Hand-over note: desk globe for a map publisher

I visited a publisher who sells to offices, schools and gift shops. They need a half-meridian desk globe: a political-map ball that turns on a leaning axis, on a round foot. They expect to take 40,000 a year. It sits in the middle of the price range, so it has to look good but can't carry luxury costs.

What they asked for:

- Their artwork fits a 200 mm ball, ±2 mm. The seas are silver and the equator shows as a black line.
- The axis leans 23.5 degrees from the vertical.
- It goes on shelves with 310 mm of clear height. The foot stays within a 150 mm circle.
- It goes out by parcel post and may weigh 1.1 kg at most, without packaging.
- A fingertip push of 0.3 N at the equator must turn the ball, and it must stay where it is stopped.
- The ball may shift 1 mm at most along its axis. They have had complaints about rattling.
- A sideways push of 3 N at the ball's mid-height, from any side, must not tip it.
- People lean on it. A hand pressing down with 50 N on top of the ball, or on the foot, must do no lasting harm.
- It lives indoors, at 10 to 40 °C, and must not mark a polished desk.
- Borders change, so a dealer must be able to swap the ball with ordinary metric hand keys.
- Visible metalwork is to be mirror-bright.

We have the usual shop and suppliers for desk and gift goods: die casting, presses, woodturning, plastics moulding, lathes and mills, wire forming, cold heading, plating and painting, glass, leather and textile cutting, printing, and the standard fastener and tape catalogues.

The designer's answer:

**What the desk asks of it**

1. **Load cases.** The ball weighs about 0.28 kg, so a 50 N hand on top makes 52.8 N. On an axis leaning 23.5° that is 52.8 × cos 23.5° ≈ 48 N along the axis, all on the lower pole, and 52.8 × sin 23.5° ≈ 21 N across it, about 10.5 N a pole. The 3 N push acts 170.5 mm above the desk, so the foot must resist about 510 N mm.

**Carrying a ball by its two poles**

2. **One axle right through, not two stub pins.** The arc is a 14 × 3 mm steel strip of 110 mm inner radius. With stub pins its upper end is a free curved cantilever of 156.5°. At 10.5 N it moves 10.5 × 111.5³ × 3.1 / (210,000 × 31.5) ≈ 7 mm (3.1 is the factor for that angle), and the ends spread apart. A 5 mm axle clamped at both ends closes the arc into a D and keeps the bearings in line.

3. **Arc strength.** The weakest section is at the countersunk screw over the post. If the lower limb took all 48 N along the axis and its 10.5 N across it, with no help from axle or saddle, the moment would be 48 × 44.5 + 10.5 × 9.2 ≈ 2,230 N mm. Over a section modulus of 10.7 mm³ that is 210 MPa, against 235 MPa yield for S235.

4. **Clamping the arc without pinching the ball.** The axle's shoulders set the two spacers 200.2 mm apart; the ball is 199.4 mm long over its pole flats. However hard the nuts are tightened, 0.8 mm remains between them, and a 0.3 mm shim on the ball's upper flat leaves 0.5 mm of end float. The 0.8 mm may scatter by 0.5 mm either way: without shims the loosest globes would shift 1.3 mm, and a shorter axle would make the tightest bind. So each globe is measured and gets no shim, one or two, which leaves 0.3 to 0.7 mm. Cooling to 10 °C adds 0.14 mm, so none shifts more than 0.84 mm. The shims stick to the ball, and a spare ball is sold on its own axle with its shims in place. At 1 N m each M4 nut pulls about 1 / (0.25 × 0.004) = 1,000 N. Friction at 0.15 then holds 150 N at one face, against 10.5 N across the pole.

5. **Low domes with deep threads.** The visible dome is only 3.5 mm high, too low for a blind thread. Each cap nut has a 6 mm sleeve that passes through the arc into the spacer, which gives 6.6 mm of engagement. The 10 mm between ball and arc makes room for this. A 3 mm hexagon socket in each crown lets a dealer undo the nuts.

**A ball that turns at a touch and stays put**

6. **Plain bearings.** Each shell has a moulded boss with a 5.2 mm bore on the 5 mm axle, and a pole flat; the lower flat rests on its spacer's flange. With friction at 0.3, the flange takes 0.3 × 2.55 N × 5.6 mm ≈ 4.3 N mm and the bosses 0.8 N mm, so 0.05 N at the equator turns the ball. Rolling bearings would cost more and take away the friction that holds the ball where it is stopped.

7. **Two moulded halves, not one blown ball.** A blown ball has an uneven wall and needs separate bearings. Two high-impact polystyrene halves, 2.2 mm thick, include theirs. A 3 mm lip on the south shell enters a rebate in the north one. The lap tapers by 1° and is 0.02 mm clear a side, for solvent cement. A 4 mm tooth in the rebate enters a notch in the lip with 0.1 mm of play a side; without it the meridians would depend on the assembler's eye. The print on each half has to be set to the tooth or the notch. Black tape, 2.5 × 0.2 mm, covers the seam and is the equator line. The shells are finished silver; the map print is the publisher's artwork.

**Standing firm within 1.1 kg**

8. **A thin cover over a steel disc.** A solid steel base of this outline weighs about 1.9 kg. A hollow one without a disc tips at 6.5 N × 55 mm / 170.5 mm ≈ 2.1 N, and widening it to 150 mm gives only about 2.4 N. A disc 116 mm across and 4 mm thick adds 330 g low down. The globe then weighs 9.7 N with its centre of gravity 7.5 mm off the post, towards the arc. The felt's edge is at 66 mm, so it tips at 9.7 × 58.5 / 170.5 ≈ 3.3 N. A 3 mm disc leaves no margin.

9. **One screw for the base.** An M6 screw clamps bottom, disc and cover to the post. At 3 N m it pulls about 3 / (0.2 × 0.006) = 2,500 N. A 25 mm washer spreads that to 5.5 MPa on the ABS bottom; the lock washer alone would press with 33 MPa.

10. **The post.** It is 16 mm across and 38 mm long, and hollowed on top to the arc's 113 mm outer radius so that the arc seats fully. Its length leaves over 45 mm in line with the lower nut for the short leg of a key.

11. **The desk side.** Felt 1.5 mm thick carries the globe and holds the cover's edge 2 mm above the desk.

**Making 40,000 a year**

- Shells (HIPS) and base bottom (ABS): injection moulded, with even walls, 1° of draft and no undercuts. The shells' gates are at the poles and are drilled out to form the bearings. The bottom's gate is at its centre and is drilled out to form the screw's hole; on the rim, a vestige would have only 0.3 mm to the skirt.
- Arc (S235): blanked from strip, rolled, then drilled in one jig so that the pole holes line up; polished and chromed.
- Spacers and cap nuts (C10C, 80,000 of each): cold headed and chromed. Their steps leave the die along the axis, and bores and sockets allow for plating.
- Post and axle (11SMnPb30): turned from stock-size bright bar. The post's saddle is milled and the post is polished and chromed; the axle is zinc plated.
- Base cover (DC01, 0.6 mm): drawn once, trimmed, pierced, polished and chromed. Corner radii are over two thicknesses.
- Weight (S235): blanked and pierced in one stroke, zinc plated.
- Felt, and shims of 0.3 mm self-adhesive rigid PVC: cut on steel-rule dies.
- Bought: DIN 965 M4×12 screw, ISO 7045 M6×20 screw, M6 lock washer, 25 mm washer, PVC tape.

**Putting it together**

1. Lay the cover over the weight, stand the post on top, add the bottom, and drive the M6 screw with both washers from below. Stick on the felt.
2. Seat the arc on the post and drive its screw with thread locker, while no ball is in the way.
3. Put the axle through the south shell, lower the north shell over it with the tooth in its notch, cement, and tape the equator.
4. Slip on the lower spacer, stand the ball on it and measure how far the axle's upper shoulder stands above the pole flat. Below 0.7 mm stick on no shim, up to 1.0 mm one, above that two. Slip on the upper spacer and slide the group sideways into the arc, which springs 1 mm under 3 N.
5. Tighten the cap nuts against each other, dry, with two keys.

**Check against the brief**

| Target | Verdict |
|---|---|
| Ball 200 ± 2 mm | Met: 200 mm, 200.4 mm over the tape |
| Silver seas, black equator | Met: silver finish, black tape |
| Lean 23.5° | Met: 23.5° |
| Height 310 mm | Met: 278 mm, at the upper nut |
| Foot within 150 mm | Met: 136 mm |
| Mass 1.1 kg | Met: about 0.99 kg |
| Parcel post | Not shown; the arc reaches its 210 MPa at about 19 times the ball's weight, so a pack that supports the ball must be designed and drop-tested |
| Turns at 0.3 N | Met by calculation: 0.05 N |
| Stays where stopped | To be tested; friction holds an imbalance of up to about 4.6 mm |
| End play 1 mm | Met by calculation: 0.5 mm nominal, 0.84 mm at most, at 10 °C |
| No tipping at 3 N | Met by calculation: 3.3 N towards the arc, the worst side |
| 50 N on ball or foot | To be tested; the arc's bound is 210 MPa, and the cover is thin outside the disc |
| 10 to 40 °C | To be tested; 20 °C of warming takes 0.27 mm of float, and the tightest globes have 0.3 mm; if any bind, the axle's shoulders must go 0.1 mm further apart |
| Desk unmarked | To be tested; only felt touches the desk |
| Ball swapped with hand keys | To be tested; two 3 mm keys, nuts' release torque unproven |
| Mirror-bright metal | Met on arc, post and cover, which are polished and chromed; to be tested on the spacers and nuts, which are only tumbled before chroming |
| 40,000 a year | Met by choice of process |
| Middle price | Not costed; piece and tooling costs have to be worked out, and the publisher asked for a target price |

One weak spot remains: the arc's ends rely on the rolls pre-bending them. A rolling trial must show this before release; if the ends stay flat, they have to be pressed to radius first.

design.py (build123d, millimetres) builds the pieces and their assembly, and ends with product, the parts list, where each made piece names the folder of its shop programs. Its other words: bodies: what moves as one, the first standing still; joins: how the copies of a body hold; joints: a tree, each at 0 in the pose drawn; flexible: thin and springy; order: each copy with the way it comes from, and how far; show: about six seconds of the product at work; in_place: wound, tied or threaded where it sits; yearly: how many are made in a year; spec: the ratings, loads, sizes and flows of such a product.

FILE: design.py
"""Desk globe: a ball that turns on a fixed axle in a half-meridian, on a post and a weighted base."""
from math import radians, sqrt, tan

from build123d import *


# Ball
BALL_R = 100
TILT = 23.5  # the earth's axial tilt, from the vertical
WALL = 2.2
POLE_Z = 99.7  # thrust flat under the spacer's flange
LIP_R, LIP_H = 98.85, 3  # stepped lap at the equator
GLUE_GAP, LAP_FILLET = 0.02, 0.4
KEY_R, KEY_T, KEY_W, KEY_PLAY = LIP_R - 0.2, 1.5, 4, 0.1  # tooth and notch in the lap, play a side
BOSS_D, BOSS_L, BOSS_FILLET = 9, 10, 1  # pole bearing
BEARING_D, LEAD_IN = 5.2, 0.8
DRAFT = tan(radians(1))  # on moulded walls
BAND_W, BAND_T = 2.5, 0.2  # tape over the seam

# Arc
ARC_R, ARC_W, ARC_T = 110, 14, 3  # inner radius, width, thickness
ARC_OUT = ARC_R + ARC_T
ARC_EDGE_R = 0.3  # polished round
SLEEVE_HOLE = 6.2  # in arc and spacer, with room for plating
SINK_D = 8.4  # countersink for a DIN 965 M4 head

# Threads, ISO metric coarse
M4, M4_PITCH, M4_CLEAR = 4, 0.7, 4.5
M6, M6_PITCH, M6_CLEAR = 6, 1, 6.6
DRILL_POINT = 118

# Axle, spacers and cap nuts
AXLE_D, AXLE_END = 5, 9.5
END_FLOAT = 0.8  # before the shim; also takes the ball's growth in a warm room
SHIM_D, SHIM_BORE, SHIM_T = 13, 6, 0.3  # none, one or two, by the float measured
SHOULDER_Z = POLE_Z + END_FLOAT / 2
RELIEF_D, RELIEF_W, TIP_CHAMFER = 3, 1.5, 0.5
NECK_D, FLANGE_D, FLANGE_RIM, FLANGE_T, NECK_FILLET = 9, 17, 0.8, 2, 1
SPACER_BORE, SPACER_FLOOR = 4.2, 2
EDGE_R = 0.3
SPACER_L = sqrt(ARC_R**2 - (NECK_D / 2 - EDGE_R) ** 2) - SHOULDER_Z  # its rim meets the hollow of the arc
CAP_D, CAP_H, CAP_RIM, CROWN_D, DOME_R = 9, 3.5, 1, 4.5, 4
SOCKET_AF, SOCKET_DEPTH = 3.08, 2  # in the crown, for a 3 mm ISO 2936 hexagon key; an ISO 4762 socket when plated
SLEEVE_D, SLEEVE_L = 6, 10  # the dome is too low for a blind thread
CAP_TAP, CAP_DRILL = 7.8, 9  # depths

# Base
BASE_R, BASE_H = 68, 19.5
BEVEL_W, BEVEL_H, BEVEL_FILLET = 8, 6, 2
COVER_T, SKIRT_GAP = 0.6, 2  # bottom and felt stand below the skirt's edge
COVER_LINE = [(0, BASE_H), (BASE_R - BEVEL_W, BASE_H), (BASE_R, BASE_H - BEVEL_H), (BASE_R, SKIRT_GAP)]
PAD_T, PAD_R, PAD_BORE_R = 1.5, 66, 15
WEIGHT_T, WEIGHT_R = 4, 58
WEIGHT_Z = BASE_H - COVER_T - WEIGHT_T
BOTTOM_WALL, BOTTOM_FILLET, BOTTOM_PLAY = 2, 0.8, 0.3  # play a side in the skirt
BOTTOM_R, BOTTOM_H = BASE_R - COVER_T - BOTTOM_PLAY, WEIGHT_Z - PAD_T
RIM_H, RING_R, RING_T, WELL_R = 9, 54, 1.5, 14

# Post
POST_D, POST_L, POST_CHAMFER = 16, 38, 0.3  # length to the bottom of the saddle
SADDLE_RISE = 0.5  # stock above the saddle's bottom
TOP_TAP, TOP_DRILL, FOOT_TAP, FOOT_DRILL = 11, 13.5, 13, 16  # depths
CENTRE_Z = BASE_H + POST_L + ARC_OUT

# Bought fasteners
ARC_SCREW_L, ARC_HEAD_D = 12, 7.5  # DIN 965 M4x12
BASE_SCREW_L, BASE_HEAD_D, BASE_HEAD_H = 20, 12, 4.6  # ISO 7045 M6x20, tightened to 3 N m
WASHER_D, WASHER_BORE, WASHER_T = 11.8, 6.1, 1.6  # DIN 127 B M6
LARGE_WASHER_D, LARGE_WASHER_BORE, LARGE_WASHER_T = 25, 6.4, 1.5  # spreads the screw's pull on the plastic

UP = (Align.CENTER, Align.CENTER, Align.MIN)
DOWN = (Align.CENTER, Align.CENTER, Align.MAX)


def point_depth(d):
    return d / 2 / tan(radians(DRILL_POINT / 2))


def circle_edge(builder, r, z):
    return min(builder.edges().filter_by(GeomType.CIRCLE), key=lambda e: abs(e.radius - r) + abs(e.arc_center.Z - z))


def tapped_hole(d, pitch, tap_depth, drill_depth):
    """A blind tapped hole, from z = 0 downward."""
    core = (d - pitch) / 2
    with BuildPart() as hole:
        with BuildSketch(Plane.XZ):
            Polygon((0, 0), (0, -drill_depth - point_depth(2 * core)), (core, -drill_depth), (core, -tap_depth), (d / 2, -tap_depth), (d / 2, 0), align=None)
        revolve()
    return hole.part


def drafted(r, height, way):
    """A cylinder on z = 0 that widens (1) or narrows (-1) upward by the draft."""
    return Solid.make_cone(r, r + way * height * DRAFT, height)


def pressed_shell(line, radius, thickness):
    """Round sheet whose upper face follows the line, with its corners bent to the radius."""
    with BuildPart() as shell:
        with BuildSketch(Plane.XZ):
            with BuildLine():
                FilletPolyline(*line, radius=radius)
                offset(amount=thickness, side=Side.RIGHT)
            make_face()
        revolve()
    return shell.part


def cross_recess(span, depth):
    """A screw's cross recess, from z = 0 downward."""
    with BuildPart() as recess:
        with BuildSketch():
            Rectangle(span, span / 5)
            Rectangle(span / 5, span)
        extrude(amount=-depth)
        Cone(span / 6, span / 2, depth, align=DOWN, mode=Mode.INTERSECT)
    return recess.part


def hemisphere():
    """Half a ball, pole up, with its bearing boss."""
    boss_z = POLE_Z - BOSS_L
    with BuildPart() as half:
        with BuildSketch(Plane.XZ) as section:
            Circle(BALL_R)
            Circle(BALL_R - WALL, mode=Mode.SUBTRACT)
            Polygon((0, boss_z), (BOSS_D / 2, boss_z), (BOSS_D / 2 + BOSS_L * DRAFT, POLE_Z), (0, POLE_Z), align=None)
            Rectangle(BALL_R + 1, POLE_Z, align=Align.MIN, mode=Mode.INTERSECT)
            fillet(section.vertices().sort_by_distance((BOSS_D / 2, BALL_R - WALL, 0))[0], BOSS_FILLET)
        revolve()
        with Locations(Plane.XY.offset(boss_z).reverse()):
            CounterSinkHole(BEARING_D / 2, BEARING_D / 2 + LEAD_IN, counter_sink_angle=60)
    return half.part


def make_north_shell():
    r, h = LIP_R + GLUE_GAP, LIP_H + LAP_FILLET
    with BuildPart() as shell:
        add(hemisphere())
        add(drafted(r, h, -1), mode=Mode.SUBTRACT)  # rebate for the south shell's lip
        fillet(circle_edge(shell, r - h * DRAFT, h), LAP_FILLET)
        chamfer(circle_edge(shell, r, 0), LAP_FILLET)
        with BuildSketch():  # tooth that lines up the meridians
            with Locations((-KEY_R, 0)):
                Rectangle(KEY_T, KEY_W)
        extrude(amount=h + LAP_FILLET, taper=-1)
    return shell.part


def make_south_shell():
    bore, lean = BALL_R - WALL, LIP_H * DRAFT
    with BuildPart() as shell:
        add(hemisphere())
        with BuildSketch(Plane.XZ):  # centring lip
            Polygon((bore, 0), (bore + lean, -LIP_H), (LIP_R - lean, -LIP_H), (LIP_R, 0), align=None)
        revolve()
        fillet(circle_edge(shell, LIP_R, 0), LAP_FILLET)
        with BuildSketch():  # notch for the north shell's tooth
            with Locations((-KEY_R, 0)):
                Rectangle(KEY_T + 1, KEY_W + 2 * KEY_PLAY)
        extrude(amount=-2 * LIP_H, taper=-1, mode=Mode.SUBTRACT)
    return shell.part


def make_equator_band():
    with BuildPart() as band:
        Cylinder(BALL_R + BAND_T, BAND_W)
        Hole(BALL_R)
    return band.part


def make_shim():
    """Sticks to the ball's upper pole flat, under the spacer's flange."""
    with BuildPart() as shim:
        Cylinder(SHIM_D / 2, SHIM_T, align=UP)
        Hole(SHIM_BORE / 2)
    return shim.part


def make_arc():
    """About the ball's centre, with the poles on z."""
    with BuildPart() as arc:
        with BuildSketch(Plane.XZ):
            Circle(ARC_OUT)
            Circle(ARC_R, mode=Mode.SUBTRACT)
        extrude(amount=ARC_W / 2, both=True)
        with BuildSketch():  # round ends about the pole holes
            Circle(ARC_W / 2)
            Rectangle(2 * ARC_OUT, ARC_W, align=(Align.MAX, Align.CENTER))
        extrude(amount=2 * ARC_OUT, both=True, mode=Mode.INTERSECT)
        fillet([edge for face in arc.faces().sort_by(SortBy.AREA)[-2:] for edge in face.edges()], ARC_EDGE_R)
        Hole(SLEEVE_HOLE / 2)
        with Locations(Rot(0, TILT, 0) * Pos(0, 0, -ARC_R)):  # over the post
            Cylinder(M4_CLEAR / 2, 4 * ARC_T, mode=Mode.SUBTRACT)
            Cone(0, SINK_D, SINK_D, mode=Mode.SUBTRACT)
    return arc.part


def make_axle():
    tip = SHOULDER_Z + AXLE_END
    with BuildPart() as axle:
        Cylinder(AXLE_D / 2, SHOULDER_Z, align=UP)
        Cylinder(RELIEF_D / 2, tip, align=UP)
        with Locations((0, 0, tip)):
            Cylinder(M4 / 2, AXLE_END - RELIEF_W, align=DOWN)
        chamfer(axle.edges().sort_by(Axis.Z)[-1], TIP_CHAMFER)
        mirror(about=Plane.XY)
    return axle.part


def make_spacer():
    with BuildPart() as spacer:
        with BuildSketch(Plane.XZ):
            Polygon((0, 0), (FLANGE_D / 2, 0), (FLANGE_D / 2, FLANGE_RIM), (NECK_D / 2, FLANGE_T), (NECK_D / 2, SPACER_L), (0, SPACER_L), align=None)
        revolve()
        fillet(circle_edge(spacer, NECK_D / 2, FLANGE_T), NECK_FILLET)
        fillet([circle_edge(spacer, d / 2, z) for d, z in ((FLANGE_D, 0), (FLANGE_D, FLANGE_RIM), (NECK_D, SPACER_L))], EDGE_R)
        with Locations((0, 0, SPACER_L)):
            CounterBoreHole(SPACER_BORE / 2, SLEEVE_HOLE / 2, SPACER_L - SPACER_FLOOR)
    return spacer.part


def cap_blank():
    """The dome above z = 0 and the sleeve below it."""
    with BuildPart() as cap:
        with BuildSketch(Plane.XZ):
            with BuildLine():
                Polyline((CROWN_D / 2, CAP_H), (0, CAP_H), (0, -SLEEVE_L), (SLEEVE_D / 2, -SLEEVE_L), (SLEEVE_D / 2, 0), (CAP_D / 2, 0), (CAP_D / 2, CAP_RIM))
                RadiusArc((CROWN_D / 2, CAP_H), (CAP_D / 2, CAP_RIM), DOME_R)
            make_face()
        revolve()
        fillet(circle_edge(cap, SLEEVE_D / 2, -SLEEVE_L), EDGE_R)
    return cap.part


def make_cap_nut():
    """The two are tightened dry against each other, a key in each, to 1 N m."""
    with BuildPart() as cap:
        add(cap_blank())
        with BuildSketch(Plane.XY.offset(CAP_H)):
            RegularPolygon(SOCKET_AF / 2, 6, major_radius=False)
        extrude(amount=-SOCKET_DEPTH, mode=Mode.SUBTRACT)
        with Locations(Plane.XY.offset(-SLEEVE_L).reverse()):
            add(tapped_hole(M4, M4_PITCH, CAP_TAP, CAP_DRILL), mode=Mode.SUBTRACT)
    return cap.part


def make_post():
    with BuildPart() as post:
        Cylinder(POST_D / 2, POST_L + SADDLE_RISE, align=UP)
        chamfer(post.edges().sort_by(Axis.Z)[0], POST_CHAMFER)
        with Locations((0, 0, POST_L + SADDLE_RISE)):
            add(tapped_hole(M4, M4_PITCH, TOP_TAP, TOP_DRILL), mode=Mode.SUBTRACT)
        with Locations(Plane.XY.reverse()):
            add(tapped_hole(M6, M6_PITCH, FOOT_TAP, FOOT_DRILL), mode=Mode.SUBTRACT)
        with Locations((0, 0, POST_L + ARC_OUT)):  # saddle, on which the screw seats the arc
            Cylinder(ARC_OUT, 2 * POST_D, rotation=(90, 0, 0), mode=Mode.SUBTRACT)
    return post.part


def make_base_cover():
    with BuildPart() as cover:
        add(pressed_shell(COVER_LINE, BEVEL_FILLET, COVER_T))
        Hole(M6_CLEAR / 2)
    return cover.part


def make_weight():
    """A flat disc that backs the thin cover's top."""
    with BuildPart() as weight:
        Cylinder(WEIGHT_R, WEIGHT_T, align=UP)
        Hole(M6_CLEAR / 2)
    return weight.part


def make_base_bottom():
    """A tray that closes the base, backs the skirt and takes the felt on its flat underside."""
    rise, foot_r = BOTTOM_H - BOTTOM_WALL, BOTTOM_R - RIM_H * DRAFT
    with BuildPart() as bottom:
        add(drafted(foot_r, RIM_H, 1))
        with Locations((0, 0, BOTTOM_WALL)):
            add(drafted(foot_r - BOTTOM_WALL, RIM_H, 1), mode=Mode.SUBTRACT)
            add(drafted(RING_R + RING_T, rise, -1))  # ring on which the weight lies
            add(drafted(RING_R, rise, 1), mode=Mode.SUBTRACT)
            add(drafted(WELL_R + BOTTOM_WALL, rise, -1))  # well for the screw's head
        add(drafted(WELL_R, rise, -1), mode=Mode.SUBTRACT)
        fillet(bottom.edges().filter_by(GeomType.CIRCLE).filter_by(lambda e: min(abs(e.arc_center.Z - z) for z in (0, BOTTOM_WALL, rise)) < 0.01), BOTTOM_FILLET)
        Hole(M6_CLEAR / 2)
    return bottom.part


def make_felt_pad():
    with BuildPart() as pad:
        Cylinder(PAD_R, PAD_T, align=UP)
        Hole(PAD_BORE_R)
    return pad.part


def make_arc_screw():
    land = (SINK_D - ARC_HEAD_D) / 2
    with BuildPart() as screw:
        with BuildSketch(Plane.XZ):
            Polygon((0, 0), (0, -ARC_SCREW_L), (M4 / 2, -ARC_SCREW_L), (M4 / 2, (M4 - SINK_D) / 2), (ARC_HEAD_D / 2, -land), (ARC_HEAD_D / 2, 0), align=None)
        revolve()
        add(cross_recess(4.4, 2.2), mode=Mode.SUBTRACT)
    return screw.part


def make_base_screw():
    with BuildPart() as screw:
        Cylinder(BASE_HEAD_D / 2, BASE_HEAD_H, align=UP)
        fillet(screw.edges().sort_by(Axis.Z)[-1], 2.5)
        Cylinder(M6 / 2, BASE_SCREW_L, align=DOWN)
        with Locations((0, 0, BASE_HEAD_H)):
            add(cross_recess(6.8, 3.4), mode=Mode.SUBTRACT)
    return screw.part


def make_lock_washer():
    with BuildPart() as washer:
        Cylinder(WASHER_D / 2, WASHER_T, align=UP)
        Hole(WASHER_BORE / 2)
        with Locations(Location((WASHER_D / 2, 0, WASHER_T / 2), (30, 0, 0))):  # the split
            Box(WASHER_D, 0.4, 4 * WASHER_T, mode=Mode.SUBTRACT)
    return washer.part


def make_large_washer():
    with BuildPart() as washer:
        Cylinder(LARGE_WASHER_D / 2, LARGE_WASHER_T, align=UP)
        Hole(LARGE_WASHER_BORE / 2)
    return washer.part


north = Location((0, 0, CENTRE_Z), (0, -TILT, 0))  # z runs from the arc's centre to the north pole
flip = Rot(180, 0, 0)
ball = north * Pos(0, 0, -END_FLOAT / 2)  # it rests on the lower spacer
LARGE_WASHER_Z = WEIGHT_Z - BOTTOM_WALL - LARGE_WASHER_T
WASHER_Z = LARGE_WASHER_Z - WASHER_T

if __name__ == "__main__":
    spacer, cap_nut = make_spacer(), make_cap_nut()
    assembly = Compound(children=[
        Location() * make_base_cover(),  # Base cover-1
        Pos(0, 0, WEIGHT_Z) * make_weight(),  # Weight-1
        Pos(0, 0, PAD_T) * make_base_bottom(),  # Base bottom-1
        Location() * make_felt_pad(),  # Felt pad-1
        Pos(0, 0, LARGE_WASHER_Z) * make_large_washer(),  # Large washer-1
        Pos(0, 0, WASHER_Z) * make_lock_washer(),  # Lock washer-1
        Pos(0, 0, WASHER_Z) * flip * make_base_screw(),  # Base screw-1
        Pos(0, 0, BASE_H) * make_post(),  # Post-1
        north * make_arc(),  # Arc-1
        Pos(0, 0, CENTRE_Z - ARC_R) * make_arc_screw(),  # Arc screw-1
        north * make_axle(),  # Axle-1
        *[pole * Pos(0, 0, SHOULDER_Z) * spacer for pole in (north, north * flip)],  # Spacer
        *[pole * Pos(0, 0, ARC_OUT) * cap_nut for pole in (north, north * flip)],  # Cap nut
        ball * make_north_shell(),  # North shell-1
        ball * flip * make_south_shell(),  # South shell-1
        ball * make_equator_band(),  # Equator band-1
        ball * Pos(0, 0, POLE_Z) * make_shim(),  # Shim-1
    ])


def thread(male, d, pitch, start, end):
    return {"male": male, "d": d, "pitch": pitch, "from": [0, 0, start], "to": [0, 0, end]}


POLAR = north.z_axis.direction
STEEL_BAR, STEEL_WIRE = "free-cutting steel 11SMnPb30", "cold-heading steel C10C"

product = {
    "name": "Desk globe",
    "yearly": 40000,
    "pieces": {
        "North shell": {"folder": "north_shell", "material": "HIPS", "finish": "silver paint"},
        "South shell": {"folder": "south_shell", "material": "HIPS", "finish": "silver paint"},
        "Equator band": {"bought": "self-adhesive PVC line tape 2.5 x 0.2", "material": "PVC", "finish": "black plastic", "grams": 0.4, "flexible": True},
        "Shim": {"folder": "shim", "material": "PVC", "finish": "black plastic"},
        "Arc": {"folder": "arc", "material": "mild steel S235", "finish": "chrome"},
        "Axle": {"folder": "axle", "material": STEEL_BAR, "finish": "zinc steel",
                 "threads": [thread(True, M4, M4_PITCH, s * (SHOULDER_Z + RELIEF_W), s * (SHOULDER_Z + AXLE_END)) for s in (1, -1)]},
        "Spacer": {"folder": "spacer", "material": STEEL_WIRE, "finish": "chrome"},
        "Cap nut": {"folder": "cap_nut", "material": STEEL_WIRE, "finish": "chrome",
                    "threads": [thread(False, M4, M4_PITCH, -SLEEVE_L, CAP_TAP - SLEEVE_L)]},
        "Post": {"folder": "post", "material": STEEL_BAR, "finish": "chrome"},
        "Base cover": {"folder": "base_cover", "material": "steel DC01", "finish": "chrome"},
        "Weight": {"folder": "weight", "material": "mild steel S235", "finish": "zinc steel"},
        "Base bottom": {"folder": "base_bottom", "material": "ABS", "finish": "black plastic"},
        "Felt pad": {"folder": "felt_pad", "material": "felt", "finish": "black felt"},
        "Arc screw": {"bought": "countersunk cross-recess screw DIN 965 M4x12, nickel plated", "material": "steel", "finish": "nickel", "grams": 1.3,
                      "threads": [thread(True, M4, M4_PITCH, (M4 - SINK_D) / 2, -ARC_SCREW_L)]},
        "Base screw": {"bought": "ISO7045 M6x20"},
        "Large washer": {"bought": "large or penny washer M6, 25 x 1.5, zinc steel", "material": "mild steel", "finish": "zinc steel", "grams": 5.4},
        "Lock washer": {"bought": "spring lock washer M6, DIN 127 B, 6.1 x 11.8 x 1.6", "material": "zinc steel", "finish": "zinc steel", "grams": 0.9},
    },
    "bodies": {"stand": ["Base cover-1"], "ball": ["North shell-1", "South shell-1", "Equator band-1", "Shim-1"]},
    "joins": [
        ["North shell-1", "South shell-1", "glue"],  # solvent cement in the lap
        ["Equator band-1", "North shell-1", "glue"],  # self-adhesive
        ["Equator band-1", "South shell-1", "glue"],
        ["Shim-1", "North shell-1", "glue"],  # self-adhesive
        ["Felt pad-1", "Base bottom-1", "glue"],  # self-adhesive
        ["Arc screw-1", "Post-1", "glue"],  # thread locker
    ],
    "joints": [{"name": "spin", "type": "hinge", "on": "stand", "moves": "ball", "at": [0, 0, CENTRE_Z], "axis": POLAR}],
    "order": [
        {"put": ["Weight-1"]},
        {"put": ["Base cover-1"], "from": [0, 0, 1], "travel": 30},
        {"put": ["Post-1"], "from": [0, 0, 1], "travel": 20},
        {"put": ["Base bottom-1"], "from": [0, 0, -1], "travel": 20},
        {"put": ["Large washer-1"], "from": [0, 0, -1], "travel": 25},
        {"put": ["Lock washer-1"], "from": [0, 0, -1], "travel": 25},
        {"put": ["Base screw-1"], "from": [0, 0, -1], "travel": 40},
        {"put": ["Felt pad-1"], "from": [0, 0, -1], "travel": 10},
        {"put": ["Arc-1"], "from": [0, 0, 1], "travel": 20},
        {"put": ["Arc screw-1"], "from": [0, 0, 1], "travel": 20},
        {"group": "globe", "steps": [
            {"put": ["South shell-1"]},
            {"put": ["Axle-1"], "from": POLAR, "travel": 120},
            {"put": ["North shell-1"], "from": POLAR, "travel": 120},
            {"put": ["Equator band-1"], "in_place": "wound"},
            {"put": ["Spacer-2"], "from": -POLAR, "travel": 20},
            {"put": ["Shim-1"], "from": POLAR, "travel": 20},
            {"put": ["Spacer-1"], "from": POLAR, "travel": 20},
        ]},
        {"put": ["@globe"], "from": [0, -1, 0], "travel": 180},
        {"put": ["Cap nut-1"], "from": POLAR, "travel": 20},
        {"put": ["Cap nut-2"], "from": -POLAR, "travel": 20},
    ],
    "show": [{"move": {"spin": 540}, "seconds": 4}, {"move": {"spin": 360}, "seconds": 2}],
    "spec": {"size": [None, 200, 280], "grams": 1000, "loads": [
        {"on": "North shell-1", "newtons": 50, "way": [0, 0, -1]},  # a hand pressing on the ball
        {"on": "Base cover-1", "newtons": 50, "way": [0, 0, -1], "at": [0, BEVEL_W - BASE_R, BASE_H]},  # a hand holding the base down
    ]},
}
